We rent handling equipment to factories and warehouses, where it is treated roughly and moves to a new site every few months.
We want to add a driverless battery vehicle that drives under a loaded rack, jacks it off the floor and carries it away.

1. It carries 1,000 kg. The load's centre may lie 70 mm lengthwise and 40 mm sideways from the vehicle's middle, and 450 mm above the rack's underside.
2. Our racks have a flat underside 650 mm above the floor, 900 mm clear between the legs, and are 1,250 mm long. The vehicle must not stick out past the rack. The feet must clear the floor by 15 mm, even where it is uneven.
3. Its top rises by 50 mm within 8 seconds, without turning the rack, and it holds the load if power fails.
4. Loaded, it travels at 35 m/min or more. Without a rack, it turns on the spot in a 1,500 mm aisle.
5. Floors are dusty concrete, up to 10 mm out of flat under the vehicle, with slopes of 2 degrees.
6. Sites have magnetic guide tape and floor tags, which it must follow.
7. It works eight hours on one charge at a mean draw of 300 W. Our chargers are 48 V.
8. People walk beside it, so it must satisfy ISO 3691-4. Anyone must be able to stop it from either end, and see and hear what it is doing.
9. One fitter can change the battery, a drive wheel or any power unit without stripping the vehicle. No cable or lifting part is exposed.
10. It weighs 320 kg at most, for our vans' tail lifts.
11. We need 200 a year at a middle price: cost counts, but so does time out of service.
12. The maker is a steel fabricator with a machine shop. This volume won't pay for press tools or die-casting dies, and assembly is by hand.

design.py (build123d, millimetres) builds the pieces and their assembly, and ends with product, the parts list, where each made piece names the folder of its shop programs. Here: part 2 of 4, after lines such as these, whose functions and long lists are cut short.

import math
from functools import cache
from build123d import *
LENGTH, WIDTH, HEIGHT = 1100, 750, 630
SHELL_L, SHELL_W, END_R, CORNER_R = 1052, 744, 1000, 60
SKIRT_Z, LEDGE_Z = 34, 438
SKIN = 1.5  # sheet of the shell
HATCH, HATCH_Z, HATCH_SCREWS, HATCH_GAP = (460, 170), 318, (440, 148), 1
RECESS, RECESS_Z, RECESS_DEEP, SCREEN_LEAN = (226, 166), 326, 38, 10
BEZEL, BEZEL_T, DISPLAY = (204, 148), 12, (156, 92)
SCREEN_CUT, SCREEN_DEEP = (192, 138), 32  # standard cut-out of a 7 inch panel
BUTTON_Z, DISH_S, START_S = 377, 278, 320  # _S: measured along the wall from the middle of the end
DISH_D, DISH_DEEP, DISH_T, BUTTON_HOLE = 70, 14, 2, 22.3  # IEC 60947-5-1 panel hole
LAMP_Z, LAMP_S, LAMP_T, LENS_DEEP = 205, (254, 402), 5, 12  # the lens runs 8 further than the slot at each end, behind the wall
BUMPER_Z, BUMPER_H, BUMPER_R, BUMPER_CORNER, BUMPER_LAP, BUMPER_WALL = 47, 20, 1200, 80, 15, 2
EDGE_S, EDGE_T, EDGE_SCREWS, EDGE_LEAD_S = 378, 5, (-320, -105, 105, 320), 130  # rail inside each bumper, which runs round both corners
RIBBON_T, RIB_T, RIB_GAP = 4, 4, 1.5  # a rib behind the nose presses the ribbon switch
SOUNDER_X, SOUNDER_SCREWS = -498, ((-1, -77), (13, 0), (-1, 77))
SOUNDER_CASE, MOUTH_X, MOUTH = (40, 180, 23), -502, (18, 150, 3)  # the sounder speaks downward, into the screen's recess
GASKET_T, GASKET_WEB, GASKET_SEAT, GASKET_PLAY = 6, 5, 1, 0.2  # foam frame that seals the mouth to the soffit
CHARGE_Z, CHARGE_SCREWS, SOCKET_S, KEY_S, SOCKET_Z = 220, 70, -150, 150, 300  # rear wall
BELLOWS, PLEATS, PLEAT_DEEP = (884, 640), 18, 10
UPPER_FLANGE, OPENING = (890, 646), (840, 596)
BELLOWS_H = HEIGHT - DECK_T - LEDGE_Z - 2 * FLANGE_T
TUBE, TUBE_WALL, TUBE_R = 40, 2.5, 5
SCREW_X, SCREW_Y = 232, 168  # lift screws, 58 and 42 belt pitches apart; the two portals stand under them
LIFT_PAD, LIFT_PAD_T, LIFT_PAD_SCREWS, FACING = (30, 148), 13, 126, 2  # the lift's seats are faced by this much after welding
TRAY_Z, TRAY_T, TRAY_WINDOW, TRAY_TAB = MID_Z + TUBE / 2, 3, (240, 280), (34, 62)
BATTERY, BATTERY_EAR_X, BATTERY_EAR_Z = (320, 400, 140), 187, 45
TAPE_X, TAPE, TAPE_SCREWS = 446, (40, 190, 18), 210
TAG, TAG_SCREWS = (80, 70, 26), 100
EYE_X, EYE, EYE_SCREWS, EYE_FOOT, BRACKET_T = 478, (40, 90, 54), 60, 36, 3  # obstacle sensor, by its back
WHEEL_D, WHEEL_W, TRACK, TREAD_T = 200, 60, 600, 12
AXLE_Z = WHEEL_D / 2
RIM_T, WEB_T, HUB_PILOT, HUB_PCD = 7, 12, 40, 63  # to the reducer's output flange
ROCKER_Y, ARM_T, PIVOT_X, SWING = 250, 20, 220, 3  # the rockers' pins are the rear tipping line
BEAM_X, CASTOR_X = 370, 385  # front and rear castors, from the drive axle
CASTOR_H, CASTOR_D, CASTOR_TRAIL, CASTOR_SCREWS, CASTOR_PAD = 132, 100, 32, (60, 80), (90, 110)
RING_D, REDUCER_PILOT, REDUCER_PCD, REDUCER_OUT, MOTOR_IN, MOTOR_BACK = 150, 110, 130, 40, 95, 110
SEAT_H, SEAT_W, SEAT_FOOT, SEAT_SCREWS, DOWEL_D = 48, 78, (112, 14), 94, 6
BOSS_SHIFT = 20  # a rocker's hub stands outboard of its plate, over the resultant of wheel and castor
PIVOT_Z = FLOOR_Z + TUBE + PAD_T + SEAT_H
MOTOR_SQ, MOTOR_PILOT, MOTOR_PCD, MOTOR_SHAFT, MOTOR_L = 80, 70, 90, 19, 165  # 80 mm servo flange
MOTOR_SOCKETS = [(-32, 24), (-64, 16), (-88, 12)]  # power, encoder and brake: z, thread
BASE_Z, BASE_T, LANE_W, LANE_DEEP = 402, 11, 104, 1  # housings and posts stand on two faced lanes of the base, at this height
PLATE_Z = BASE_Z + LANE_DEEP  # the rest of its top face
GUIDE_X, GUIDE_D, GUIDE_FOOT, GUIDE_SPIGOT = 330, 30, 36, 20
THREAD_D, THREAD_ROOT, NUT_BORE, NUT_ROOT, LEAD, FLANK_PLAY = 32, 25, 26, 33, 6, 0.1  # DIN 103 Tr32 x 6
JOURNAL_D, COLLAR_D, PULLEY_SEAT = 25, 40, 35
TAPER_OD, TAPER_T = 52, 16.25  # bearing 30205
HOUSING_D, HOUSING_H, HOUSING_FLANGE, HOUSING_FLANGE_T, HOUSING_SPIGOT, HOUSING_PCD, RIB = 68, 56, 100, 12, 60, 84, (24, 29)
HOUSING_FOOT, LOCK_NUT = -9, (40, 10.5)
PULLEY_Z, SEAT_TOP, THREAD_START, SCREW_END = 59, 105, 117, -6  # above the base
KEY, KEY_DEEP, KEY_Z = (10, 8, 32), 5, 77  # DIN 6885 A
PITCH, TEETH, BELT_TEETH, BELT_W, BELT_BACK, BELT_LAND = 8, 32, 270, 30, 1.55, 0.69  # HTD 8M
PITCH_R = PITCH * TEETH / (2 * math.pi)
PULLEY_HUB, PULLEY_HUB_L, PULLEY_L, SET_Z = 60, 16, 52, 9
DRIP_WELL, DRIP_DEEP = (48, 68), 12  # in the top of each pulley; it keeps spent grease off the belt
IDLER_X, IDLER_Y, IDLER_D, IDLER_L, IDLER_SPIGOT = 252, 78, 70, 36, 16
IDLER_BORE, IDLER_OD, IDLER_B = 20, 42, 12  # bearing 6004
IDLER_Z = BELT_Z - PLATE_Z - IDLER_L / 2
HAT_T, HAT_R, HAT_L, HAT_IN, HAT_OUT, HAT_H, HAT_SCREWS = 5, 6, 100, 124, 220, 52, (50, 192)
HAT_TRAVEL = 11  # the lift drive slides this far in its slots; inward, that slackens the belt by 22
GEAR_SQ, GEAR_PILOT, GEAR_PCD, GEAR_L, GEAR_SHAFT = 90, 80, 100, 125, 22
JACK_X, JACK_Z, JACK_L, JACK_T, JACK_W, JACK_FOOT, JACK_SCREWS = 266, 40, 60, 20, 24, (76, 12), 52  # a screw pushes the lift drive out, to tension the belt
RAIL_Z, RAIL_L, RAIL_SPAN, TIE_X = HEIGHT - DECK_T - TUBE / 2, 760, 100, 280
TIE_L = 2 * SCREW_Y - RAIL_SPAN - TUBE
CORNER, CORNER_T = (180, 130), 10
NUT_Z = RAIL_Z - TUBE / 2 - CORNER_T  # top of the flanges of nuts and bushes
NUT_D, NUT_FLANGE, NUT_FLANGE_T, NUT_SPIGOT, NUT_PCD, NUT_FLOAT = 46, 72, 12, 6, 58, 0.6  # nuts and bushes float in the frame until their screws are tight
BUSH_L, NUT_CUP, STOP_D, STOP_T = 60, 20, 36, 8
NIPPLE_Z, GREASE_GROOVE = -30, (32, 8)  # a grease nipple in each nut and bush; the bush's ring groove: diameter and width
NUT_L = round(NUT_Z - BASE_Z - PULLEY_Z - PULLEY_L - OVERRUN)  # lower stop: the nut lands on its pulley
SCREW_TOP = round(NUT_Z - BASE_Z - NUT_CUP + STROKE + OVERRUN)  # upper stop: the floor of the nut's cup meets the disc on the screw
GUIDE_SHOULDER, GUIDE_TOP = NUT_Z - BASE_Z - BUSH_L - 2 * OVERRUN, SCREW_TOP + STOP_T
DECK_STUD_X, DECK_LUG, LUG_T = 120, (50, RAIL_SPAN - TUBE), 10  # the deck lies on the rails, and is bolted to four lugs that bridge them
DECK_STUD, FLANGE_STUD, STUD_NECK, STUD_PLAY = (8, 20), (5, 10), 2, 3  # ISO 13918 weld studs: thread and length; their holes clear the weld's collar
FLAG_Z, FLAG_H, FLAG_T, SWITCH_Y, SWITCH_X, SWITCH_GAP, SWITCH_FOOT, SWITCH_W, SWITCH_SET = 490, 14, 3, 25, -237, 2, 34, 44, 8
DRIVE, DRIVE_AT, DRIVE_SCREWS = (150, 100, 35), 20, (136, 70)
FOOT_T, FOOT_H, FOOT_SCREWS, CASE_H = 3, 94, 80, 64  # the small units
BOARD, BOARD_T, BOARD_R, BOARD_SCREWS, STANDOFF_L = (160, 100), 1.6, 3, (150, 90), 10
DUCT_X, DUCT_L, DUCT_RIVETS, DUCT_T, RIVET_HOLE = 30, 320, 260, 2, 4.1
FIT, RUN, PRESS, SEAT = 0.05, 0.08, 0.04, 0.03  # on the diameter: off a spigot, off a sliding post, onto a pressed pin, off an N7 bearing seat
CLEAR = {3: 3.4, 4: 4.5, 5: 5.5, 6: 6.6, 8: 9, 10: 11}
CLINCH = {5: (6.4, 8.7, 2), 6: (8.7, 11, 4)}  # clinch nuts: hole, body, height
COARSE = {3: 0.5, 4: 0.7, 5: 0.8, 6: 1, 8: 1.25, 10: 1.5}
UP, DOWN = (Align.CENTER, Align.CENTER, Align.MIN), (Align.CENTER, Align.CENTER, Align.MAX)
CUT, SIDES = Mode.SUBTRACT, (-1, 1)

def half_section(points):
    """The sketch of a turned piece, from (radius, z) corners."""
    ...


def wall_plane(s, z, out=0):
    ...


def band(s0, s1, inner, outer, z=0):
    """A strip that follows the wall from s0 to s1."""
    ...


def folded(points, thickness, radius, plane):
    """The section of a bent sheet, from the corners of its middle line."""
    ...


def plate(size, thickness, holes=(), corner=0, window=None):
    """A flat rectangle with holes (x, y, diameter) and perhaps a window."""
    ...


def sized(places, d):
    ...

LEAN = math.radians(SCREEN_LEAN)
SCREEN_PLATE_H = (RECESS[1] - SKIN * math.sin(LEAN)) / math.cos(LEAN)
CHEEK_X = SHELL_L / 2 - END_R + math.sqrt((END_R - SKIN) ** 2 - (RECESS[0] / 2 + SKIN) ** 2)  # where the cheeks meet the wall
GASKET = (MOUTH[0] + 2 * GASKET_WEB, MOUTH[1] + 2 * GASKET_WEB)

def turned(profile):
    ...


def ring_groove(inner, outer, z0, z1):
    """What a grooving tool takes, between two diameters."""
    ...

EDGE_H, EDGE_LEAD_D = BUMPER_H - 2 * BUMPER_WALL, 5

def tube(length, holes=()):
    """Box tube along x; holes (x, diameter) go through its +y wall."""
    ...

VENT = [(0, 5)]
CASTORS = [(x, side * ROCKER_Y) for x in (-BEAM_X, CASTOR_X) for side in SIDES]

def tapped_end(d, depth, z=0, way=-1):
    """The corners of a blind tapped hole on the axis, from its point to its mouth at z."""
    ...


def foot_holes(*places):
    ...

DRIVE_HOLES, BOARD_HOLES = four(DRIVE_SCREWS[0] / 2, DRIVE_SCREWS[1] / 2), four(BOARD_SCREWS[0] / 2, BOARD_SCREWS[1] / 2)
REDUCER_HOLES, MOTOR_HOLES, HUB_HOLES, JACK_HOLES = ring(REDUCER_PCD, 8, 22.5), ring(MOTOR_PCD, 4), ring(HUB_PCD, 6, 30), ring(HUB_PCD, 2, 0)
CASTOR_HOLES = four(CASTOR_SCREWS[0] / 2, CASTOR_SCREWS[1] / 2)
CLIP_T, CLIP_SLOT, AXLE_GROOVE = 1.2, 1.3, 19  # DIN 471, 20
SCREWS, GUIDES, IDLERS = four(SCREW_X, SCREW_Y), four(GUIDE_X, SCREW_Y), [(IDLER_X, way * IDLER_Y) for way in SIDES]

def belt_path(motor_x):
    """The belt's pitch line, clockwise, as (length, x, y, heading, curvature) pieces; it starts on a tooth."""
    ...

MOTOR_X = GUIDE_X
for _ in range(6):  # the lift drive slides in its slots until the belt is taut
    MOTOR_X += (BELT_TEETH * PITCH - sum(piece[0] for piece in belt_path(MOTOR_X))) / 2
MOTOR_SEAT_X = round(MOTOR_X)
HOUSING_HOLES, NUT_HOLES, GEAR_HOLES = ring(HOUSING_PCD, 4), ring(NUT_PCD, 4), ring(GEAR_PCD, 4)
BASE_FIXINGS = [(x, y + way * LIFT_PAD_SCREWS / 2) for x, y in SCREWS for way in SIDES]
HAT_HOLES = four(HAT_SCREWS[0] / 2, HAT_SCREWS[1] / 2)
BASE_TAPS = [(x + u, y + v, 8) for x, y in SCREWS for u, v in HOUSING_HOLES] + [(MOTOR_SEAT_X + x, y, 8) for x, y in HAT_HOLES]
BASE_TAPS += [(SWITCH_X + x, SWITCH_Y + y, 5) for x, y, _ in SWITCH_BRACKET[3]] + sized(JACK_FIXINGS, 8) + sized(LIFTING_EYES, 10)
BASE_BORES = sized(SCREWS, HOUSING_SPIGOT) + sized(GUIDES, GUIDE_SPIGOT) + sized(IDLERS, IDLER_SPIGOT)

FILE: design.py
def make_lift_base():
    with BuildPart() as base:
        with BuildSketch(Plane.XY.offset(-BASE_T)) as outline:
            with Locations((0, -SCREW_Y), (0, SCREW_Y)):
                Rectangle(2 * GUIDE_X + 60, 56)
            with Locations((-SCREW_X, 0), (SCREW_X, 0)):
                Rectangle(60, 2 * SCREW_Y + LIFT_PAD[1])
            with Locations(*SCREWS):
                Rectangle(HOUSING_FLANGE, HOUSING_FLANGE)
            with Locations((SCREW_X, 0)):
                Rectangle(MOTOR_SEAT_X - SCREW_X + 70, HAT_OUT, align=(Align.MIN, Align.CENTER))
            with Locations((SCREW_X + 30, 0)):
                Rectangle(40, 2 * SCREW_Y)
            fillet(outline.vertices(), 6)
            with Locations((MOTOR_SEAT_X, 0)):
                RectangleRounded(GEAR_SQ + 2 * HAT_TRAVEL + 2, GEAR_SQ + 20, 8, mode=CUT)
            for x, y, d in BASE_TAPS + BASE_BORES + sized(BASE_FIXINGS, CLEAR[8]):
                with Locations((x, y)):
                    Circle(d / 2, mode=CUT)
        extrude(amount=BASE_T + LANE_DEEP)
        with Locations((0, -SCREW_Y), (0, SCREW_Y)):
            Box(LENGTH, LANE_W, LANE_DEEP, align=UP, mode=CUT)
    return base.part


HOUSING_OUT = [(HOUSING_D / 2, HOUSING_H, 1), (HOUSING_D / 2, HOUSING_FLANGE_T), (HOUSING_FLANGE / 2, HOUSING_FLANGE_T, 0.5), (HOUSING_FLANGE / 2, 0, 0.5),
               ((HOUSING_SPIGOT - FIT) / 2, 0), ((HOUSING_SPIGOT - FIT) / 2, HOUSING_FOOT, 1)]
CUP_R = (TAPER_OD - SEAT) / 2
HOUSING_IN = [(CUP_R, HOUSING_FOOT, 0.5), (CUP_R, RIB[0]), (TAPER_OD / 2 - 3.5, RIB[0]), (TAPER_OD / 2 - 3.5, RIB[1]), (CUP_R, RIB[1]), (CUP_R, HOUSING_H, 1)]


def flanged(profile, holes, d):
    with BuildPart() as part:
        revolve(half_section(profile), Axis.Z)
        with Locations(*holes):
            Hole(d / 2)
    return part.part


def make_screw_housing():
    return flanged(HOUSING_OUT + HOUSING_IN, HOUSING_HOLES, CLEAR[8])


FLANK = math.tan(math.radians(15))


def groove_width(radius, inside=False):
    """Width of the thread's groove at a radius, in the screw or in the nut."""
    return LEAD / 2 + FLANK_PLAY + 2 * FLANK * (radius - (THREAD_D - LEAD / 2) / 2) * (-1 if inside else 1)


def thread_turn(mouth, root, inside=False):
    """One turn of the groove, starting on +x at z = 0."""
    with BuildPart() as turn:
        with BuildLine() as path:
            Helix(LEAD, LEAD, (mouth + root) / 2)
        sweep(half_section([(r, way * groove_width(r, inside) / 2) for r, way in ((mouth, -1), (root, -1), (root, 1), (mouth, 1))]), path.line, is_frenet=True)
    return turn.part


LOCK_Z = RIB[0] - TAPER_T  # the lock nut's face
THREAD_RELIEF, LOCK_RELIEF, END_TAP = THREAD_ROOT - 0.6, JOURNAL_D - 2.4, 20
LIFT_SCREW_OUT = [(THREAD_D / 2, SCREW_TOP, 4), (THREAD_D / 2, THREAD_START), (THREAD_RELIEF / 2, THREAD_START), (THREAD_RELIEF / 2, SEAT_TOP),
                  ((PULLEY_SEAT - FIT) / 2, SEAT_TOP, 1), ((PULLEY_SEAT - FIT) / 2, PULLEY_Z), (COLLAR_D / 2, PULLEY_Z, 0.5), (COLLAR_D / 2, RIB[1] + TAPER_T, 1.5),
                  (JOURNAL_D / 2, RIB[1] + TAPER_T), (JOURNAL_D / 2, LOCK_Z + 2), (LOCK_RELIEF / 2, LOCK_Z + 2), (LOCK_RELIEF / 2, LOCK_Z - 1),
                  (JOURNAL_D / 2, LOCK_Z - 1), (JOURNAL_D / 2, SCREW_END, 1)]


def make_lift_screw():
    groove = thread_turn(THREAD_D / 2 + 0.5, THREAD_ROOT / 2)
    with BuildPart() as screw:
        revolve(half_section([*tapped_end(8, END_TAP, SCREW_TOP), *LIFT_SCREW_OUT, (0, SCREW_END)]), Axis.Z)
        with BuildSketch(Plane((PULLEY_SEAT / 2 - KEY_DEEP, 0, KEY_Z), x_dir=(0, 0, 1), z_dir=(1, 0, 0))):
            SlotOverall(KEY[2], KEY[0])
        extrude(amount=KEY[1], mode=CUT)
        for z in range(THREAD_START - LEAD // 2, SCREW_TOP + LEAD, LEAD):
            with Locations((0, 0, z)):
                add(groove, mode=CUT)
    return screw.part


def sleeve(length):
    """The outside that nuts and bushes share: spigot, flange and barrel."""
    return [((NUT_D - NUT_FLOAT) / 2, NUT_SPIGOT, 1), ((NUT_D - NUT_FLOAT) / 2, 0), (NUT_FLANGE / 2, 0, 0.5), (NUT_FLANGE / 2, -NUT_FLANGE_T, 0.5), (NUT_D / 2, -NUT_FLANGE_T), (NUT_D / 2, -length, 0.5)]


NIPPLE = Plane((0, NUT_D / 2, NIPPLE_Z), x_dir=(1, 0, 0), z_dir=(0, 1, 0))


def greased(profile):
    """A nut or bush, with the tapped holes of its flange and of its nipple."""
    with BuildPart() as part:
        add(flanged(profile, NUT_HOLES, 6))
        with Locations(NIPPLE):
            Cylinder(6 / 2, NUT_D / 2, align=DOWN, mode=CUT)
    return part.part


CUP_D = STOP_D + 2
NUT_IN = [(NUT_BORE / 2, -NUT_L, 1), (NUT_BORE / 2, -NUT_CUP, 1), (CUP_D / 2, -NUT_CUP), (CUP_D / 2, NUT_SPIGOT, 0.5)]
NUT_GROOVE_Z = THREAD_START - (NUT_Z - BASE_Z) - 2 * LEAD  # a groove of the nut starts here, on a crest of the screw


def make_lift_nut():
    groove = thread_turn(NUT_BORE / 2 - 0.5, NUT_ROOT / 2, True)
    with BuildPart() as nut:
        add(greased(sleeve(NUT_L) + NUT_IN))
        for k in range((NUT_L - NUT_CUP) // LEAD + 3):
            with Locations((0, 0, NUT_GROOVE_Z + k * LEAD)):
                add(groove, mode=CUT)
    return nut.part


BUSH_IN = [(GUIDE_D / 2, -BUSH_L, 1), (GUIDE_D / 2, NUT_SPIGOT, 1)]
GREASE_GROOVE_ENDS = [NIPPLE_Z + way * GREASE_GROOVE[1] / 2 for way in SIDES]


def make_guide_bush():
    with BuildPart() as bush:
        add(greased(sleeve(BUSH_L) + BUSH_IN))
        add(ring_groove(GUIDE_D - 1, GREASE_GROOVE[0], *GREASE_GROOVE_ENDS), mode=CUT)
    return bush.part


GRIND_RELIEF = (GUIDE_D - 0.8, 3)  # diameter and width
GUIDE_OUT = [((GUIDE_D - RUN) / 2, GUIDE_TOP, 1), ((GUIDE_D - RUN) / 2, GUIDE_SHOULDER + GRIND_RELIEF[1]), (GRIND_RELIEF[0] / 2, GUIDE_SHOULDER + GRIND_RELIEF[1]),
             (GRIND_RELIEF[0] / 2, GUIDE_SHOULDER), (GUIDE_FOOT / 2, GUIDE_SHOULDER, 0.5), (GUIDE_FOOT / 2, 0, 0.5),
             ((GUIDE_SPIGOT - FIT) / 2, 0), ((GUIDE_SPIGOT - FIT) / 2, 2 - BASE_T, 1)]


def make_guide_post():
    return turned([(0, GUIDE_TOP), *GUIDE_OUT, *tapped_end(10, END_TAP, 2 - BASE_T, 1)[::-1]])


STOP_OUT = [(STOP_D / 2, STOP_T, 0.5), (STOP_D / 2, 0, 0.3)]
STOP_IN = [(CLEAR[8] / 2, 0), (CLEAR[8] / 2, STOP_T - 4.6), (CLEAR[8] / 2 + 4.6, STOP_T)]


def make_stop_disc():
    return turned(STOP_OUT + STOP_IN)


AXLE_OUT = [(IDLER_BORE / 2, IDLER_Z + IDLER_L + 4, 1), (IDLER_BORE / 2, IDLER_Z + IDLER_L + CLIP_SLOT), (AXLE_GROOVE / 2, IDLER_Z + IDLER_L + CLIP_SLOT), (AXLE_GROOVE / 2, IDLER_Z + IDLER_L),
            (IDLER_BORE / 2, IDLER_Z + IDLER_L), (IDLER_BORE / 2, IDLER_Z), (13, IDLER_Z), (13, IDLER_Z - 4), (17, IDLER_Z - 12), (17, 0, 0.5),
            ((IDLER_SPIGOT - FIT) / 2, 0), ((IDLER_SPIGOT - FIT) / 2, 2 - BASE_T, 1)]


def make_idler_axle():
    return turned([(0, AXLE_OUT[0][1]), *AXLE_OUT, *tapped_end(10, END_TAP, 2 - BASE_T, 1)[::-1]])


IDLER_OUT = [(IDLER_D / 2, IDLER_L, 1), (IDLER_D / 2, 0, 1)]
RACE_R = (IDLER_OD - 0.02) / 2  # M7
IDLER_IN = [(RACE_R, 0, 0.5), (RACE_R, IDLER_B), (IDLER_OD / 2 - 3, IDLER_B), (IDLER_OD / 2 - 3, IDLER_L - IDLER_B), (RACE_R, IDLER_L - IDLER_B), (RACE_R, IDLER_L, 0.5)]


def make_idler():
    return turned(IDLER_OUT + IDLER_IN)


IDLER_SPACER_OUT = [(13, IDLER_L - 2 * IDLER_B, 0.3), (13, 0, 0.3)]
IDLER_SPACER_IN = [(IDLER_BORE / 2 + 0.1, 0, 0.3), (IDLER_BORE / 2 + 0.1, IDLER_L - 2 * IDLER_B, 0.3)]


def make_idler_spacer():
    return turned(IDLER_SPACER_OUT + IDLER_SPACER_IN)


HAT_LINE = [(-HAT_OUT / 2, HAT_T / 2), (-(HAT_IN + HAT_T) / 2, HAT_T / 2), (-(HAT_IN + HAT_T) / 2, HAT_H - HAT_T / 2)]
HAT_LINE += [(-y, z) for y, z in HAT_LINE[::-1]]
GEAR_HOLE = GEAR_PILOT + 0.4
HAT_SLOT = (CLEAR[8] + 2 * HAT_TRAVEL, CLEAR[8])  # tensions the belt


def make_motor_bracket():
    with BuildPart() as bracket:
        extrude(folded(HAT_LINE, HAT_T, HAT_R, Plane.YZ), HAT_L / 2, both=True)
        with BuildSketch():
            Circle(GEAR_HOLE / 2)
            with Locations(*GEAR_HOLES):
                Circle(CLEAR[6] / 2)
            with Locations(*HAT_HOLES):
                SlotOverall(*HAT_SLOT)
        extrude(amount=HAT_H, mode=CUT)
    return bracket.part


def make_tension_block():
    """Stands on y = 0; the screw runs along z."""
    with BuildPart() as block:
        with BuildSketch() as outline:
            Rectangle(*JACK_FOOT, align=(Align.CENTER, Align.MIN))
            Rectangle(JACK_W, JACK_Z + JACK_W / 2, align=(Align.CENTER, Align.MIN))
            fillet([v for v in outline.vertices() if v.Y > 1], 3)
            with Locations((0, JACK_Z)):
                Circle(8 / 2, mode=CUT)
        extrude(amount=JACK_T / 2, both=True)
        with Locations(*[Plane.XZ.shift_origin((way * JACK_SCREWS / 2, 0, 0)) for way in SIDES]):
            Hole(CLEAR[8] / 2)
    return block.part


def make_lift_rail():
    return tube(RAIL_L)


def make_lift_tie():
    return tube(TIE_L, VENT)


CORNER_BORES = [(way * (GUIDE_X - SCREW_X) / 2, 0) for way in SIDES]
CORNER_HOLES = [(x + u, v, CLEAR[6] + 0.4) for x, _ in CORNER_BORES for u, v in NUT_HOLES]


def make_corner_plate():
    return plate(CORNER, CORNER_T, sized(CORNER_BORES, NUT_D) + CORNER_HOLES, 10)


def make_deck_lug():
    """Welded between two rails from below, flush with their tops."""
    return plate(DECK_LUG, LUG_T, [(0, 0, DECK_STUD[0] + STUD_PLAY)])


def make_switch_flag():
    """About the target; its stem is welded to the front tie."""
    stem, top, half = -SWITCH_Y - 10, RAIL_Z + 8 - FLAG_Z, FLAG_H / 2
    with BuildPart() as flag:
        with BuildSketch() as outline:
            Polygon((stem - 10, -half), (10, -half), (10, half), (stem + 10, half), (stem + 10, top), (stem - 10, top), align=None)
            fillet(outline.vertices(), 2)
        extrude(amount=FLAG_T)
    return flag.part


# ======== Standard parts

WASHER = (10.5, 28, 4)  # DIN 6340
CAP = {3: (5.5, 2.5), 4: (7, 3), 5: (8.5, 4), 6: (10, 5), 8: (13, 6), 10: (16, 8)}  # head, key


def socketed(profile, key, top, deep):
    with BuildPart() as screw:
        revolve(half_section(profile), Axis.Z)
        with BuildSketch(Plane.XY.offset(top)):
            RegularPolygon(key / 2, 6, major_radius=False)
        extrude(amount=-deep, mode=CUT)
    return screw.part


@cache
def make_cap_screw(d, length):
    return socketed([(0, -length), (d / 2, -length, 0.4), (d / 2, 0), (CAP[d][0] / 2, 0), (CAP[d][0] / 2, d, d / 12), (0, d)], CAP[d][1], d, 0.55 * d)


@cache
def make_button_screw(d, length):
    head, high = 0.95 * d, 0.55 * d
    with BuildPart() as screw:
        with BuildSketch(Plane.XZ):
            with BuildLine():
                Polyline((0.4 * d, high), (0, high), (0, -length), (d / 2 - 0.4, -length), (d / 2, 0.4 - length), (d / 2, 0), (head, 0), (head, 0.15 * high))
                RadiusArc((head, 0.15 * high), (0.4 * d, high), -1.1 * d)
            make_face()
        revolve(axis=Axis.Z)
        with BuildSketch(Plane.XY.offset(high)):
            RegularPolygon(0.3 * d, 6, major_radius=False)
        extrude(amount=-0.6 * high, mode=CUT)
    return screw.part


@cache
def make_countersunk_screw(d, length):
    return socketed([(0, -length), (d / 2, -length, 0.4), (d / 2, -0.62 * d), (1.12 * d, 0), (0, 0)], 0.62 * d, 0, 0.44 * d)


def make_set_screw():
    return socketed([(0, -10), (3, -10, 0.6), (3, 0), (0, 0)], 3, 0, 3.9)


@cache
def make_ring(bore, outside, high):
    return turned([(bore / 2, 0), (outside / 2, 0), (outside / 2, high), (bore / 2, high)])


@cache
def make_race(bore, outside, high):
    return turned([(bore / 2, 0, 0.6), (outside / 2, 0, 0.6), (outside / 2, high, 0.6), (bore / 2, high, 0.6)])


def make_cable_bush():
    return turned([(2, -SKIN - 1.5), (5.5, -SKIN - 1.5), (5.5, -SKIN), (4.2, -SKIN), (4.2, -0.1), (2, -0.1)])


RIVET_D = 4  # body diameter
RIVET_GRIP = DUCT_T + TUBE_WALL  # stack that it is set in
RIVET_HEAD = 8.4  # head diameter
RIVET_RIM = 0.59  # thickness of the head's rim, over the sheet
RIVET_CROWN = 1.7  # height of the head over the sheet
RIVET_SINK = 0.0  # depth of the 120 degree countersink, 0 for a dome head
RIVET_BULB = 5.8  # diameter of the set blind end
RIVET_MANDREL = 2.45  # mandrel diameter


def make_rivet_body():
    bore, back = RIVET_MANDREL / 2, -RIVET_GRIP
    with BuildPart() as body:
        with BuildSketch(Plane.XZ):
            with BuildLine():
                Polyline((RIVET_HEAD / 2, RIVET_RIM), (RIVET_HEAD / 2, 0), (RIVET_D / 2, -RIVET_SINK), (RIVET_D / 2, back))
                Spline((RIVET_D / 2, back), (RIVET_BULB / 2, back - 0.4 * RIVET_D), (0.54 * RIVET_D, back - RIVET_D), tangents=((1, 0), (-0.2, -1)))  # swollen by the mandrel
                Polyline((0.54 * RIVET_D, back - RIVET_D), (bore, back - RIVET_D), (bore, RIVET_CROWN))
                ThreePointArc((bore, RIVET_CROWN), (0.32 * RIVET_HEAD, RIVET_RIM + 0.72 * (RIVET_CROWN - RIVET_RIM)), (RIVET_HEAD / 2, RIVET_RIM))
            make_face()
        revolve(axis=Axis.Z)
    return body.part


def make_rivet_mandrel():
    top, tail = 0.3 * RIVET_CROWN, -RIVET_GRIP - RIVET_D
    with BuildPart() as mandrel:
        with Locations((0, 0, (top + tail) / 2)):
            Cylinder(RIVET_MANDREL / 2, top - tail)  # broken off inside the head
        with Locations((0, 0, tail - 0.2 * RIVET_D)):
            Cylinder(0.46 * RIVET_D, 0.4 * RIVET_D)
        fillet(mandrel.edges().group_by(Axis.Z)[0], 0.25 * RIVET_D)
    return mandrel.part


STANDOFF_M = 3  # both threads, major diameter
STANDOFF_PITCH = 0.5  # thread pitch
STANDOFF_STUD = 6  # stud length
STANDOFF_AF = 5.5  # width across flats
STANDOFF_DEPTH = 6  # female thread depth


def make_standoff():
    up, down = (Align.CENTER, Align.CENTER, Align.MIN), (Align.CENTER, Align.CENTER, Align.MAX)
    with BuildPart() as standoff:
        Cylinder(0.59 * STANDOFF_AF, STANDOFF_L, align=up)
        chamfer(standoff.edges().filter_by(GeomType.CIRCLE), 0.08 * STANDOFF_AF)  # turned ends, which cut the hexagon's corners
        with BuildSketch():
            RegularPolygon(STANDOFF_AF / 2, 6, major_radius=False, rotation=30)
        extrude(amount=STANDOFF_L, mode=Mode.INTERSECT)
        with Locations((0, 0, STANDOFF_L)):
            Cylinder(STANDOFF_M / 2, STANDOFF_DEPTH, align=down, mode=Mode.SUBTRACT)  # female thread, at its major diameter
        Cylinder(STANDOFF_M / 2 - 0.65 * STANDOFF_PITCH, 1.5 * STANDOFF_PITCH, align=down)  # undercut
        with Locations((0, 0, -1.5 * STANDOFF_PITCH)):
            Cylinder(STANDOFF_M / 2, STANDOFF_STUD - 1.5 * STANDOFF_PITCH, align=down)  # stud
        chamfer(standoff.edges().group_by(Axis.Z)[0], 0.6 * STANDOFF_PITCH)
    return standoff.part


def make_dowel():
    return turned([(0, 0), (DOWEL_D / 2, 0, 0.6), (DOWEL_D / 2, 16, 0.6), (0, 16)])


@cache
def make_clinch_nut(d):
    shank, body, high = CLINCH[d]
    return turned([(d / 2, -0.9), (shank / 2, -0.9), (shank / 2, 0), (body / 2, 0), (body / 2, high), (d / 2, high)])


@cache
def make_circlip(groove, lug, back, thickness):
    with BuildPart() as clip:
        with BuildSketch():
            with Locations((0, 0.2 * back)):
                Circle(groove / 2 + 0.8 * back)
            with Locations((-4, -0.3 * groove), (4, -0.3 * groove)):
                Rectangle(4, groove, align=(Align.CENTER, Align.MAX))
            Circle(groove / 2 + lug, mode=Mode.INTERSECT)
            Circle(groove / 2, mode=CUT)
            Rectangle(4, groove, align=(Align.CENTER, Align.MAX), mode=CUT)
            with Locations(*[(way * 4, -math.sqrt((groove / 2 + lug - 2) ** 2 - 16)) for way in SIDES]):
                Circle(0.9, mode=CUT)
        extrude(amount=thickness)
    return clip.part


def make_taper_cup():
    return turned([(20.5, 0), (TAPER_OD / 2, 0, 1), (TAPER_OD / 2, 13), (23.7, 13)])


def make_taper_cone():
    """Inner ring with its ring of rollers."""
    return turned([(JOURNAL_D / 2, 1.25), (16, 1.25), (16, 3), (21.2, 2.9), (23.6, 12.8), (18.5, 14), (18.5, TAPER_T), (JOURNAL_D / 2, TAPER_T, 1)])


def make_shaft_seal():
    r, out = COLLAR_D / 2, TAPER_OD / 2
    return turned([(out, 0, 0.4), (out, 7, 0.4), (r + 1.5, 7), (r + 1.4, 5), (r, 2), (r + 1.6, 0.4), (r + 2.6, 1.5), (r + 2.6, 5), (out - 1.6, 5), (out - 1.6, 0)])


def notched_nut(bore, outside, high, notches):
    with BuildPart() as nut:
        Cylinder(outside / 2, high, align=DOWN)
        Hole(bore / 2)
        with PolarLocations(outside / 2, notches):
            Box(outside / 10, outside / 8, 2 * high, mode=CUT)
    return nut.part


def make_housing_cap():
    out = TAPER_OD / 2
    return turned([(0, 0), (out, 0), (out, 7, 0.4), (out - 1.6, 7), (out - 1.6, 1.5), (0, 1.5)])


def make_lock_nut():
    return notched_nut(JOURNAL_D, *LOCK_NUT, 4)


def make_panel_nut():
    return notched_nut(22, 29, 6, 8)


def hexagon(across, high, bore=0):
    with BuildPart() as part:
        with BuildSketch():
            RegularPolygon(across / 2, 6, major_radius=False)
            if bore:
                Circle(bore / 2, mode=CUT)
        extrude(amount=high)
    return part.part


def make_switch_nut():
    return hexagon(18, 6, 12)


def make_tension_nut():
    return hexagon(13, 6.8, 8)


def make_tension_screw():
    with BuildPart() as screw:
        add(hexagon(13, 5.3))
        revolve(half_section([(0, 0), (4, 0), (4, -JACK_L, 0.6), (0, -JACK_L)]), Axis.Z)
    return screw.part


def make_weld_stud(d, length):
    neck = (d - 0.65 * COARSE[d]) / 2
    return turned([(0, 0), (d / 2 + 0.5, 0), (d / 2 + 0.5, 1, 0.25), (neck, 1), (neck, STUD_NECK), (d / 2, STUD_NECK), (d / 2, length, 0.6 * COARSE[d]), (0, length)])


FLANGE_NUT = {5: (8, 11.8, 1), 8: (13, 17.9, 1.2)}  # DIN 6923: across flats, and the flange's diameter and rim


def make_flange_nut(d):
    across, flange, rim = FLANGE_NUT[d]
    with BuildPart() as nut:
        add(hexagon(across, d, d))
        revolve(half_section([(d / 2, 0), (flange / 2, 0), (flange / 2, rim), (across / 2 - 0.1, 2 * rim), (d / 2, 2 * rim)]), Axis.Z)
    return nut.part


def make_grease_nipple():
    with BuildPart() as nipple:
        add(hexagon(7, 3))
        revolve(half_section([(0, -5.5), (3, -5.5, 0.6), (3, 3), (2.45, 4.4), (2.45, 5.8), (3.25, 6.8), (3.25, 7.9), (1.6, 10.5), (0, 10.5)]), Axis.Z)
        Cylinder(1.25, 5.5, align=DOWN, mode=CUT)
    return nipple.part


def make_lifting_eye():
    with BuildPart() as eye:
        revolve(half_section([(0, -17), (5, -17, 0.9), (5, 0), (12.5, 0), (12.5, 3.6), (2.8, 8), (0, 8)]), Axis.Z)
        with Locations((0, 0, 22.5)):
            Torus(17.5, 5, rotation=(0, 90, 0))
    return eye.part


def make_key():
    with BuildPart() as key:
        with BuildSketch():
            SlotOverall(KEY[2], KEY[0])
        extrude(amount=KEY[1])
    return key.part


@cache
def make_pulley(bore, key, keyway):
    tip = PITCH_R - BELT_LAND
    with BuildPart() as pulley:
        revolve(half_section([(bore / 2, 0, 0.5), (PULLEY_HUB / 2, 0), (PULLEY_HUB / 2, PULLEY_HUB_L), (tip + 4, PULLEY_HUB_L), (tip + 4, PULLEY_HUB_L + 2), (tip, PULLEY_HUB_L + 2),
                              (tip, PULLEY_L - 2), (tip + 4, PULLEY_L - 2), (tip + 4, PULLEY_L), (bore / 2, PULLEY_L)]), Axis.Z)
        with BuildSketch(Plane.XY.offset(PULLEY_HUB_L + 2)):
            with PolarLocations(tip + 0.5, TEETH):
                SlotOverall(8, 5.5)
        extrude(amount=PULLEY_L - PULLEY_HUB_L - 4, mode=CUT)
        add(ring_groove(*DRIP_WELL, PULLEY_L - DRIP_DEEP, PULLEY_L), mode=CUT)
        Box(bore / 2 + keyway, key, PULLEY_L, align=(Align.MIN, Align.CENTER, Align.MIN), mode=CUT)
        with Locations(Plane.YZ.shift_origin((0, 0, SET_Z))):
            Cylinder(3, PULLEY_HUB, align=UP, mode=CUT)
    return pulley.part


BELT_PATH = belt_path(MOTOR_X)


def on_belt(s, out):
    s %= BELT_TEETH * PITCH
    for length, x, y, heading, bend in BELT_PATH:
        if s <= length + 1e-4:
            break
        s -= length
    turn = heading + bend * s
    x += (math.sin(turn) - math.sin(heading)) / bend if bend else s * math.cos(heading)
    y += (math.cos(heading) - math.cos(turn)) / bend if bend else s * math.sin(heading)
    return x - out * math.sin(turn), y + out * math.cos(turn)


def make_belt():
    tooth = [(-2.6, 0), (-2, 2), (-0.8, 3.1), (0.8, 3.1), (2, 2), (2.6, 0)]
    with BuildPart() as belt:
        with BuildSketch():
            with BuildLine():
                s = 0
                for length, *_, bend in BELT_PATH:
                    start, middle, end = (on_belt(s + part * length, BELT_BACK) for part in (0, 0.5, 1))
                    ThreePointArc(start, middle, end) if bend else Line(start, end)
                    s += length
            make_face()
            add(Face(Wire.make_polygon([on_belt(k * PITCH + along, -BELT_LAND - deep) for k in range(BELT_TEETH) for along, deep in tooth][::-1])), mode=CUT)
        extrude(amount=BELT_W / 2, both=True)
    return belt.part


def make_bellows():
    with BuildPart() as bellows:
        for inset, mode in ((0, Mode.ADD), (1.5, CUT)):
            folds = [(k * BELLOWS_H / (2 * PLEATS), 2 * (inset + PLEAT_DEEP * (k % 2 == 0))) for k in range(2 * PLEATS + 1)]
            loft([Face.make_rect(BELLOWS[0] - less, BELLOWS[1] - less, Plane.XY.offset(z)) for z, less in folds], ruled=True, mode=mode)
        for z in (0, BELLOWS_H - 1):  # end folds, bonded to the flanges
            with BuildSketch(Plane.XY.offset(z)):
                Rectangle(BELLOWS[0] - 2 * PLEAT_DEEP - 1, BELLOWS[1] - 2 * PLEAT_DEEP - 1)
                Rectangle(OPENING[0] + 2, OPENING[1] + 2, mode=CUT)
            extrude(amount=1)
    return bellows.part


# ======== Bought drives

def make_motor_case():
    """Flange at z = 0, shaft toward +z, sockets toward +x; brake and encoder lie in the rear third."""
    with BuildPart() as case:
        with BuildSketch() as barrel:
            Rectangle(MOTOR_SQ, MOTOR_SQ)
            chamfer(barrel.vertices(), 26)
        extrude(amount=-MOTOR_L)
        with BuildSketch():
            RectangleRounded(MOTOR_SQ, MOTOR_SQ, 6)
            with Locations(*MOTOR_HOLES):
                Circle(CLEAR[6] / 2, mode=CUT)
        extrude(amount=-10)
        Cylinder(MOTOR_PILOT / 2, 3, align=UP)
        for z in (-100, -140):  # seams of the brake and the encoder cap
            revolve(half_section([(38, z), (50, z), (50, z - 1), (38, z - 1)]), Axis.Z, mode=CUT)
        revolve(half_section([(0, 3), (MOTOR_SHAFT / 2 + 0.05, 3), (MOTOR_SHAFT / 2 + 0.05, -19.9), (20.5, -19.9), (20.5, -90.1), (7.55, -90.1), (7.55, -151), (0, -151)]), Axis.Z, mode=CUT)
        for z, thread in MOTOR_SOCKETS:
            with Locations(Plane.YZ.shift_origin((0, 0, z)).offset(MOTOR_SQ / 2)):
                Cylinder(thread / 2 + 1.5, 3, align=UP)
                Cylinder(thread / 2, 12, align=UP)
    return case.part


def make_motor_rotor():
    with BuildPart() as rotor:
        revolve(half_section([(0, 35), (MOTOR_SHAFT / 2, 35, 1), (MOTOR_SHAFT / 2, -20), (20, -20), (20, -90), (7.5, -90), (7.5, -150), (0, -150)]), Axis.Z)
        with Locations((0, 0, 20)):
            Box(MOTOR_SHAFT / 2 + 2.5, 6, 24, align=(Align.MIN, Align.CENTER, Align.CENTER))  # key
    return rotor.part


INPUT_L = 70


def make_reducer_input():
    """Sun shaft, from the motor's flange at z = 0."""
    with BuildPart() as shaft:
        revolve(half_section([(MOTOR_SHAFT / 2, 5, 0.5), (18, 5), (18, 20), (22, 20), (22, 32), (18, 32), (18, 45), (8, 45), (8, INPUT_L), (0, INPUT_L), (0, 37), (MOTOR_SHAFT / 2, 37)]), Axis.Z)
        Box(MOTOR_SHAFT / 2 + 2.8, 6, 37, align=(Align.MIN, Align.CENTER, Align.MIN), mode=CUT)
    return shaft.part


def input_room():
    """What the motor's pilot, its screws and the sun shaft take out of a reducer."""
    with BuildPart() as room:
        revolve(half_section([(0, 0), (MOTOR_PILOT / 2, 0), (MOTOR_PILOT / 2, 4.9), (18.05, 4.9), (18.05, 19.9), (22.05, 19.9), (22.05, 32.1), (18.05, 32.1), (18.05, 45.1), (8.05, 45.1), (8.05, INPUT_L + 2), (0, INPUT_L + 2)]), Axis.Z)
        with Locations(*MOTOR_HOLES):
            Cylinder(3, 14, align=UP)
    return room.part


MOTOR_FACE = Plane((-MOTOR_BACK, 0, -MOTOR_IN), x_dir=(0, 1, 0), z_dir=(1, 0, 0))
CROWN_R = MOTOR_BACK - INPUT_L - 1


def make_wheel_reducer_case():
    """Its flange bears at z = 0, the output points to +z and the motor lies toward -x."""
    with BuildPart() as case:
        revolve(half_section([(0, 18), (REDUCER_PILOT / 2, 18, 1), (REDUCER_PILOT / 2, 0), (72.5, 0), (72.5, -12), (54, -12), (54, -52), (0, -52)]), Axis.Z)
        with Locations((0, 0, -MOTOR_IN)):
            Box(90, 90, 88)
        with Locations(MOTOR_FACE):
            Box(MOTOR_SQ, MOTOR_SQ, 24, align=UP)
            Cylinder(34, MOTOR_BACK - 40, align=UP)
            add(input_room(), mode=CUT)
        revolve(half_section([(0, 18), (40.05, 18), (40.05, -9.9), (46, -9.9), (46, -30.1), (20.05, -30.1), (20.05, 12 - MOTOR_IN), (CROWN_R + 1, 12 - MOTOR_IN),
                              (CROWN_R + 1, -12 - MOTOR_IN), (0, -12 - MOTOR_IN)]), Axis.Z, mode=CUT)
        with Locations(*REDUCER_HOLES):
            Cylinder(3, 12, align=DOWN, mode=CUT)
    return case.part

def make_wheel_reducer_output():
    with BuildPart() as output:
        revolve(half_section([(0, REDUCER_OUT + 8), ((HUB_PILOT - FIT) / 2, REDUCER_OUT + 8, 1), ((HUB_PILOT - FIT) / 2, REDUCER_OUT), (40, REDUCER_OUT, 1), (40, -10), (45.9, -10), (45.9, -30),
                              (20, -30), (20, 11 - MOTOR_IN), (CROWN_R, 11 - MOTOR_IN), (CROWN_R, -11 - MOTOR_IN), (0, -11 - MOTOR_IN)]), Axis.Z)
        with Locations(*[(x, y, REDUCER_OUT) for x, y in HUB_HOLES]):
            Cylinder(3, 16, align=DOWN, mode=CUT)
    return output.part


GEAR_SHOULDER = PULLEY_Z - LANE_DEEP - HAT_H + HAT_T


def make_lift_reducer_case():
    """Its flange bears at z = 0 and the motor hangs below."""
    with BuildPart() as case:
        with BuildSketch():
            RectangleRounded(GEAR_SQ, GEAR_SQ, 8)
        extrude(amount=-14)
        Cylinder(GEAR_PILOT / 2, 4, align=UP)
        Cylinder(GEAR_SQ / 2 - 1, GEAR_L - 20, align=DOWN)
        with Locations((0, 0, -GEAR_L)):
            Box(MOTOR_SQ, MOTOR_SQ, 24, align=UP)
            add(input_room(), mode=CUT)
        revolve(half_section([(0, 4), (15.05, 4), (15.05, -19.9), (32, -19.9), (32, INPUT_L - 14.1 - GEAR_L), (0, INPUT_L - 14.1 - GEAR_L)]), Axis.Z, mode=CUT)
        with Locations(*GEAR_HOLES):
            Cylinder(3, 14, align=DOWN, mode=CUT)
    return case.part


def make_lift_reducer_output():
    with BuildPart() as output:
        revolve(half_section([(0, 56), (GEAR_SHAFT / 2, 56, 1), (GEAR_SHAFT / 2, GEAR_SHOULDER), (15, GEAR_SHOULDER), (15, -20), (31.9, -20), (31.9, INPUT_L - 14 - GEAR_L), (8.1, INPUT_L - 14 - GEAR_L),
                              (8.1, INPUT_L + 0.2 - GEAR_L), (0, INPUT_L + 0.2 - GEAR_L)]), Axis.Z)
        with Locations((0, 0, GEAR_SHOULDER + 20)):
            Box(GEAR_SHAFT / 2 + 2.5, 6, 36, align=(Align.MIN, Align.CENTER, Align.CENTER))  # key
    return output.part


CASTOR_PLATE_T, CASTOR_AXLE_Z = 6, CASTOR_D / 2 - CASTOR_H


def make_castor_plate():
    with BuildPart() as top:
        with BuildSketch():
            RectangleRounded(CASTOR_PAD[0] - 5, CASTOR_PAD[1] - 5, 10)
            with Locations(*CASTOR_HOLES):
                Circle(CLEAR[10] / 2, mode=CUT)
        extrude(amount=-CASTOR_PLATE_T)
        revolve(half_section([(0, -1), (36, -1), (36, -12), (12, -12), (12, -20), (17, -20), (17, -24), (0, -24)]), Axis.Z)  # race and kingpin
    return top.part


def make_castor_fork():
    with BuildPart() as fork:
        revolve(half_section([(0, -24.1), (17.1, -24.1), (17.1, -19.9), (12.05, -19.9), (12.05, -12.05), (37, -12.05), (37, -28, 3), (0, -28)]), Axis.Z)
        with BuildSketch(Plane.XZ) as leg:
            Polygon((-28, -26), (CASTOR_TRAIL - 14, CASTOR_AXLE_Z - 16), (CASTOR_TRAIL + 18, CASTOR_AXLE_Z - 16), (CASTOR_TRAIL + 18, CASTOR_AXLE_Z + 10), (32, -26), align=None)
        extrude(amount=6.9, both=True)
        with Locations(Plane.XZ.shift_origin((CASTOR_TRAIL, 0, CASTOR_AXLE_Z))):
            Cylinder(7.5, 64)  # the axle, and its two heads
            with Locations((0, 0, -30), (0, 0, 30)):
                Cylinder(11, 4)
    return fork.part


def make_castor_wheel():
    """One of a castor's two wheels, which turn apart; z = 0 is the middle of the fork."""
    return turned([(7.55, 7), (16, 7), (16, 9), (CASTOR_D / 2, 9, 3), (CASTOR_D / 2, 32, 3), (38, 32), (36, 27.9), (7.55, 27.9)])


# ======== Bought electrics

def make_screen_case():
    with BuildPart() as case:
        with BuildSketch():
            RectangleRounded(*BEZEL, 4)
        extrude(amount=BEZEL_T)
        chamfer(case.edges().group_by(Axis.Z)[-1], 1.5)
        with Locations((0, 0, BEZEL_T)):
            Box(*DISPLAY, 2, align=DOWN, mode=CUT)
        with BuildSketch(Plane.XY.offset(BEZEL_T)):  # the step round the display
            Rectangle(BEZEL[0] - 20, BEZEL[1] - 30)
        extrude(amount=-0.8, mode=CUT)
        with BuildSketch():
            RectangleRounded(SCREEN_CUT[0] - 1, SCREEN_CUT[1] - 1, 3)
        extrude(amount=-SCREEN_DEEP)
        with Locations((0, 30, -SCREEN_DEEP)):
            Box(32, 14, 8, align=DOWN)  # serial and supply socket
    return case.part


def make_screen_glass():
    return plate(DISPLAY, 1)


def make_screen_clamp():
    """Grips the case and presses on the back of the screen plate."""
    with BuildPart() as clamp:
        with BuildSketch():
            RectangleRounded(SCREEN_CUT[0] + 14, SCREEN_CUT[1] + 8, 4)
            RectangleRounded(SCREEN_CUT[0] - 1, SCREEN_CUT[1] - 1, 3, mode=CUT)
        extrude(amount=-8)
    return clamp.part


def make_stop_body():
    return turned([(0, -13), (11, -13), (11, 0), (14.75, 0), (14.75, 11, 1), (9.15, 11), (9.15, 5), (0, 5)])


def make_stop_head():
    with BuildPart() as head:
        revolve(half_section([(0, 10), (9, 10), (9, 17), (19, 19), (19, 32), (0, 32)]), Axis.Z)
        fillet(head.edges().group_by(Axis.Z)[-1], 4)
        with BuildSketch(Plane.XY.offset(32)):  # arrows for the twist release
            for turn in (0, 120, 240):
                SlotArc(CenterArc((0, 0), 10, turn, 80, mode=Mode.PRIVATE), 2)
        extrude(amount=-0.6, mode=CUT)
    return head.part


def make_contact_block():
    with BuildPart() as block:
        with Locations((0, 0, -9)):
            Box(29, 29, 10, align=DOWN)
            Hole(11, 4)  # screws on the button's neck
        with Locations((-5, 0, -19), (5, 0, -19)):
            Box(9.7, 38, 28, align=DOWN)
    return block.part


def make_start_body():
    return turned([(0, -13), (11, -13), (11, 0), (15, 0), (15, 17, 1.5), (11.4, 17), (11.4, 6), (0, 6)])


def make_start_cap():
    return turned([(0, 10), (11.25, 10), (11.25, 18, 0.8), (0, 18)])


def make_isolator_body():
    return turned([(0, -13), (11, -13), (11, 0), (16, 0), (16, 10, 2), (5.05, 10), (5.05, 3.1), (7.05, 3.1), (7.05, 0), (0, 0)])


def make_isolator_handle():
    with BuildPart() as handle:
        with Locations((0, 0, 10.1)):
            Box(12, 44, 18, align=UP)
            Cylinder(5, 10, align=DOWN)
        with Locations((0, 0, 3)):
            Cylinder(7, 2.9, align=DOWN)
    return handle.part


def make_isolator_block():
    with BuildPart() as block:
        with Locations((0, 0, -9)):
            Cylinder(24, 36, align=DOWN)
            Hole(11, 4)  # screws on the body's neck
        with Locations((-12, 0, -45), (12, 0, -45)):
            Cylinder(5, 8, align=DOWN)
    return block.part


def make_key_body():
    return turned([(0, -13), (11, -13), (11, 0), (15, 0), (15, 9, 1.5), (9.6, 9), (9.6, 2), (0, 2)])


def make_key_barrel():
    with BuildPart() as barrel:
        revolve(half_section([(0, 2.1), (9.5, 2.1), (9.5, 10.5, 0.6), (0, 10.5)]), Axis.Z)
        with Locations((0, 0, 10.5)):
            Box(2, 8, 6, align=DOWN, mode=CUT)
    return barrel.part


def make_charge_socket():
    with BuildPart() as socket:
        revolve(half_section([(0, -30), (10, -30), (10, -13), (11, -13), (11, 0), (15, 0), (15, 10, 1), (10, 10), (10, -6), (0, -6)]), Axis.Z)
        with Locations((-4.5, 0, -6), (4.5, 0, -6)):
            Cylinder(2, 12, align=UP)
    return socket.part


def make_charge_plate():
    with BuildPart() as base:
        with BuildSketch():
            RectangleRounded(60, 110, 6)
        extrude(amount=14)
        Cylinder(12, 14, align=DOWN)
        with Locations((0, -26, 12), (0, 26, 12)):
            add(make_charge_contact(), mode=CUT)
        with Locations(*[(0, way * CHARGE_SCREWS / 2) for way in SIDES]):
            Cylinder(2.5, 11, align=UP, mode=CUT)
    return base.part


def make_charge_contact():
    return plate((50, 34), 5, corner=4)


def make_ribbon_switch():
    with BuildPart() as ribbon:
        extrude(band(-EDGE_S, EDGE_S, EDGE_T, EDGE_T + RIBBON_T), EDGE_H / 2 - 1, both=True)
    return ribbon.part


def make_led_strip():
    with BuildPart() as strip:
        extrude(band(*LAMP_S, -LENS_DEEP - 3, -LENS_DEEP), LAMP_T / 2, both=True)
    return strip.part


def make_sounder():
    """Hangs by its back; its mouth, with a dust mesh and a seat for the gasket round it, is in its underside."""
    with BuildPart() as sounder:
        Box(*SOUNDER_CASE, align=DOWN)
        with Locations(*SOUNDER_SCREWS):
            Cylinder(1.5, 8, align=DOWN, mode=CUT)
        with Locations((MOUTH_X - SOUNDER_X, 0, -SOUNDER_CASE[2])):
            Box(GASKET[0] + 2 * GASKET_PLAY, GASKET[1] + 2 * GASKET_PLAY, GASKET_SEAT, align=UP, mode=CUT)
            Box(*MOUTH, align=UP, mode=CUT)
    return sounder.part


def eared(size, drop, pitch, along_x):
    """A sensor with two ears on z = 0 and an M12 socket on top."""
    ears = [(way * pitch / 2, 0) if along_x else (0, way * pitch / 2) for way in SIDES]
    with BuildPart() as sensor:
        with BuildSketch(Plane.XY.offset(-drop)):
            RectangleRounded(*size[:2], 3)
        extrude(amount=size[2])
        with BuildSketch():
            SlotCenterToCenter(pitch, 16, rotation=0 if along_x else 90)
            with Locations(*ears):
                Circle(CLEAR[4] / 2, mode=CUT)
        extrude(amount=FOOT_T)
        with Locations((0, 0 if along_x else 70, size[2] - drop)):
            Cylinder(6, 10, align=UP)
    return sensor.part


SENSOR_DROP = 12  # their faces are 28 above the floor


def make_tape_sensor():
    return eared(TAPE, SENSOR_DROP, TAPE_SCREWS, False)


def make_tag_reader():
    return eared(TAG, SENSOR_DROP, TAG_SCREWS, True)


def make_obstacle_sensor():
    with BuildPart() as sensor:
        Box(EYE[1], EYE[2], EYE[0], align=UP)
        fillet(sensor.edges().filter_by(Axis.Z), 4)
        Cylinder(6, 14, align=DOWN)
        with Locations((-EYE_SCREWS / 2, 0), (EYE_SCREWS / 2, 0)):
            Cylinder(2, 10, align=UP, mode=CUT)
    return sensor.part


SWITCH_L = 50


def make_proximity_switch():
    return turned([(0, 0), (6, 0, 0.5), (6, 8 - SWITCH_L), (5, 8 - SWITCH_L), (5, -SWITCH_L), (0, -SWITCH_L)])


PLUG_OUT, PLUG_UP = 28, 18


@cache
def make_elbow_plug(thread):
    """Screws over a socket whose end is at z = 0; the lead leaves toward +x."""
    with BuildPart() as plug:
        revolve(half_section([(0, 0), (thread / 2, 0), (thread / 2, -8), (thread / 2 + 2, -8), (thread / 2 + 2, 4), (thread / 2 + 1, 4), (thread / 2 + 1, PLUG_UP + 8, 3), (0, PLUG_UP + 8)]), Axis.Z)
        with Locations(Plane.YZ.shift_origin((0, 0, PLUG_UP))):
            Cylinder(thread / 2 - 1, PLUG_OUT, align=UP)
    return plug.part


BATTERY_SOCKETS = [(110, 45, 24), (110, 100, 16), (-110, 100, 12)]  # power, charge and data: x, z, thread


def make_battery():
    """Stands on z = 0; its front, with handle and sockets, is at y = 0 and the case runs toward +y."""
    with BuildPart() as battery:
        Box(*BATTERY, align=(Align.CENTER, Align.MIN, Align.MIN))
        fillet(battery.edges().filter_by(Axis.Y), 4)
        with BuildSketch(Plane.XZ):
            with Locations((0, BATTERY_EAR_Z - TRAY_T)):
                RectangleRounded(2 * BATTERY_EAR_X + 26, 36, 6)
                with Locations((-BATTERY_EAR_X, 0), (BATTERY_EAR_X, 0)):
                    Circle(CLEAR[6] / 2 + 0.5, mode=CUT)
        extrude(amount=FOOT_T)
        extrude(folded([(-55, 0), (-55, -32), (55, -32), (55, 0)], 8, 8, Plane.XY.offset(80)), 12, dir=(0, 0, 1))  # handle
        for x, z, thread in BATTERY_SOCKETS:
            with Locations(Plane.XZ.shift_origin((x, 0, z))):
                Cylinder(thread / 2, 14, align=UP)
    return battery.part


DRIVE_PORTS = {"supply": (-50, 18, 16), "motor": (-30, 18, 16), "encoder": (-10, 10, 12), "encoder out": (-10, 26, 12),
               "brake": (10, 10, 12), "safety": (10, 26, 12), "bus in": (30, 18, 16), "bus out": (50, 18, 16)}  # x, z and height


def make_servo_drive():
    with BuildPart() as drive:
        add(plate(DRIVE[:2], FOOT_T, sized(DRIVE_HOLES, CLEAR[4]), 3))
        Box(DRIVE[0] - 28, DRIVE[1], DRIVE[2], align=UP)
        with Locations((0, 0, DRIVE[2])):
            with GridLocations(10, 0, 11, 1):
                Box(6, DRIVE[1], 6, align=DOWN, mode=CUT)
        for x, z, high in DRIVE_PORTS.values():
            with Locations((x, -DRIVE[1] / 2, z)):
                Box(17, 20, high)  # keyed plugs
    return drive.part


def panel_unit(width, deep, ribs=0):
    """A case on a foot with two screws, and a row of terminals above and below."""
    with BuildPart() as unit:
        add(plate((width, FOOT_H), FOOT_T, sized(foot_holes((0, 0)), CLEAR[4]), 3))
        Box(width, CASE_H, deep - 10, align=UP)
        Box(width, CASE_H - 24, deep, align=UP)
        if ribs:
            with Locations((0, 0, deep)):
                with GridLocations(width / (ribs + 1), 0, ribs, 1):
                    Box(3, CASE_H, 6, align=DOWN, mode=CUT)
    return unit.part


def make_safety_relay():
    return panel_unit(66, 80, 2)


def make_speed_monitor():
    return panel_unit(23, 80)


def make_precharge_relay():
    return panel_unit(30, 70, 3)


def make_charging_diode():
    return panel_unit(60, 40, 6)


def make_radio():
    with BuildPart() as radio:
        add(panel_unit(44, 32))
        with Locations((13, 0, 32)):
            Cylinder(6, 20, align=UP)
        with Locations((13, 0, 45)):
            Cylinder(4, 190, rotation=(-90, 0, 0), align=UP)  # the aerial rises out of the steel shell, into the bellows
    return radio.part


def make_converter():
    return panel_unit(70, 36, 8)


STUD_L = 6


def make_contactor():
    with BuildPart() as contactor:
        add(panel_unit(48, 44))
        with Locations((-12, CASE_H / 2, 22), (12, CASE_H / 2, 22)):
            Cylinder(5, STUD_L, rotation=(-90, 0, 0), align=UP)  # main studs, under their boots
    return contactor.part


def make_wiring_duct():
    with BuildPart() as duct:
        Box(DUCT_L, TUBE, TUBE, align=UP)
        with Locations((0, 0, DUCT_T)):
            Box(DUCT_L, TUBE - 3, TUBE, align=UP, mode=CUT)
        with Locations((0, 0, 14)):
            with GridLocations(20, 0, DUCT_L // 20 - 1, 1):
                Box(8, TUBE, TUBE, align=UP, mode=CUT)
        with Locations((-DUCT_RIVETS / 2, 0), (DUCT_RIVETS / 2, 0)):
            Hole(RIVET_HOLE / 2)
    return duct.part


def make_fuse_holder():
    return panel_unit(30, 40)


def make_terminal_block():
    return panel_unit(66, 44, 2)


# ======== Places

X, Y, Z = Vector(1, 0, 0), Vector(0, 1, 0), Vector(0, 0, 1)


def place(origin, z=Z, x=X):
    return Location(Plane(origin, x_dir=x, z_dir=z))


def spread(frames, points, z=0, turn=Location()):
    return [frame * Pos(x, y, z) * turn for frame in frames for x, y, *_ in points]


HERE, FLIP, ABOUT = Location(), Rot(180, 0, 0), Rot(0, 0, 180)
FRONT, REAR = ENDS = [ABOUT, HERE]


def wall(end, s, z, out=0):
    return end * Location(wall_plane(s, z, out))


SIDE_WALLS = [place((0, side * (SHELL_W / 2 - SKIN), 0), side * Y, -side * X) for side in SIDES]
HATCHES = [at * Pos(0, HATCH_Z) for at in SIDE_WALLS]
SCREEN = place((SCREEN_PLATE_H / 2 * math.sin(LEAN) - CHEEK_X, 0, RECESS_Z + SKIN / 2 * math.sin(LEAN)), (-math.cos(LEAN), 0, math.sin(LEAN)), -Y)
SILL, SOFFIT = (FRONT * place((CHEEK_X, 0, RECESS_Z + way * RECESS[1] / 2), way * Z) for way in SIDES)
DISHES = [wall(FRONT, DISH_S, BUTTON_Z), wall(REAR, DISH_S, BUTTON_Z), wall(REAR, -DISH_S, BUTTON_Z)]
*STOPS, ISOLATOR = [at * Pos(0, 0, -DISH_DEEP) for at in DISHES]
START, CHARGE_SOCKET, KEY_SWITCH, CHARGE_PLATE = wall(FRONT, -START_S, BUTTON_Z), wall(REAR, SOCKET_S, SOCKET_Z), wall(REAR, KEY_S, SOCKET_Z), wall(REAR, 0, CHARGE_Z)
LAMPS = [Pos(0, 0, LAMP_Z) * end * turn for end in ENDS for turn in (HERE, FLIP)]
BUMPERS = [Pos(0, 0, BUMPER_Z) * end for end in ENDS]
SOUNDER = Pos(SOUNDER_X, 0, LEDGE_Z - SKIN)
GASKET_GAP = (SOFFIT.position.Z + SKIN, SOUNDER.position.Z - SOUNDER_CASE[2] + GASKET_SEAT)  # from the soffit to the floor of the gasket's seat
PIVOTS = [*(Pos(PIVOT_X, side * (ROCKER_Y + BOSS_SHIFT), PIVOT_Z) for side in SIDES), Pos(-BEAM_X, 0, PIVOT_Z) * Rot(0, 0, 90)]  # the middle of each pin, which lies along y
ARMS = [*(Pos(PIVOT_X, side * ROCKER_Y, PIVOT_Z) for side in SIDES), PIVOTS[2]]  # where it passes its plate
PIN_ENDS = [at * place((0, 0, 0), way * Y, -way * X) for at in PIVOTS for way in SIDES]
REDUCERS = [place((0, side * (ROCKER_Y - ARM_T / 2), AXLE_Z), side * Y) for side in SIDES]
WHEELS = [place((0, side * TRACK / 2, AXLE_Z), side * Y) for side in SIDES]
GUARDS = [place((0, side * (ROCKER_Y + ARM_T / 2), AXLE_Z), Z, side * X) for side in SIDES]
CASTOR_TOPS = [Pos(x, y, CASTOR_H) for x, y in CASTORS]
GEAR = Pos(MOTOR_X, 0, PLATE_Z + HAT_H - HAT_T)
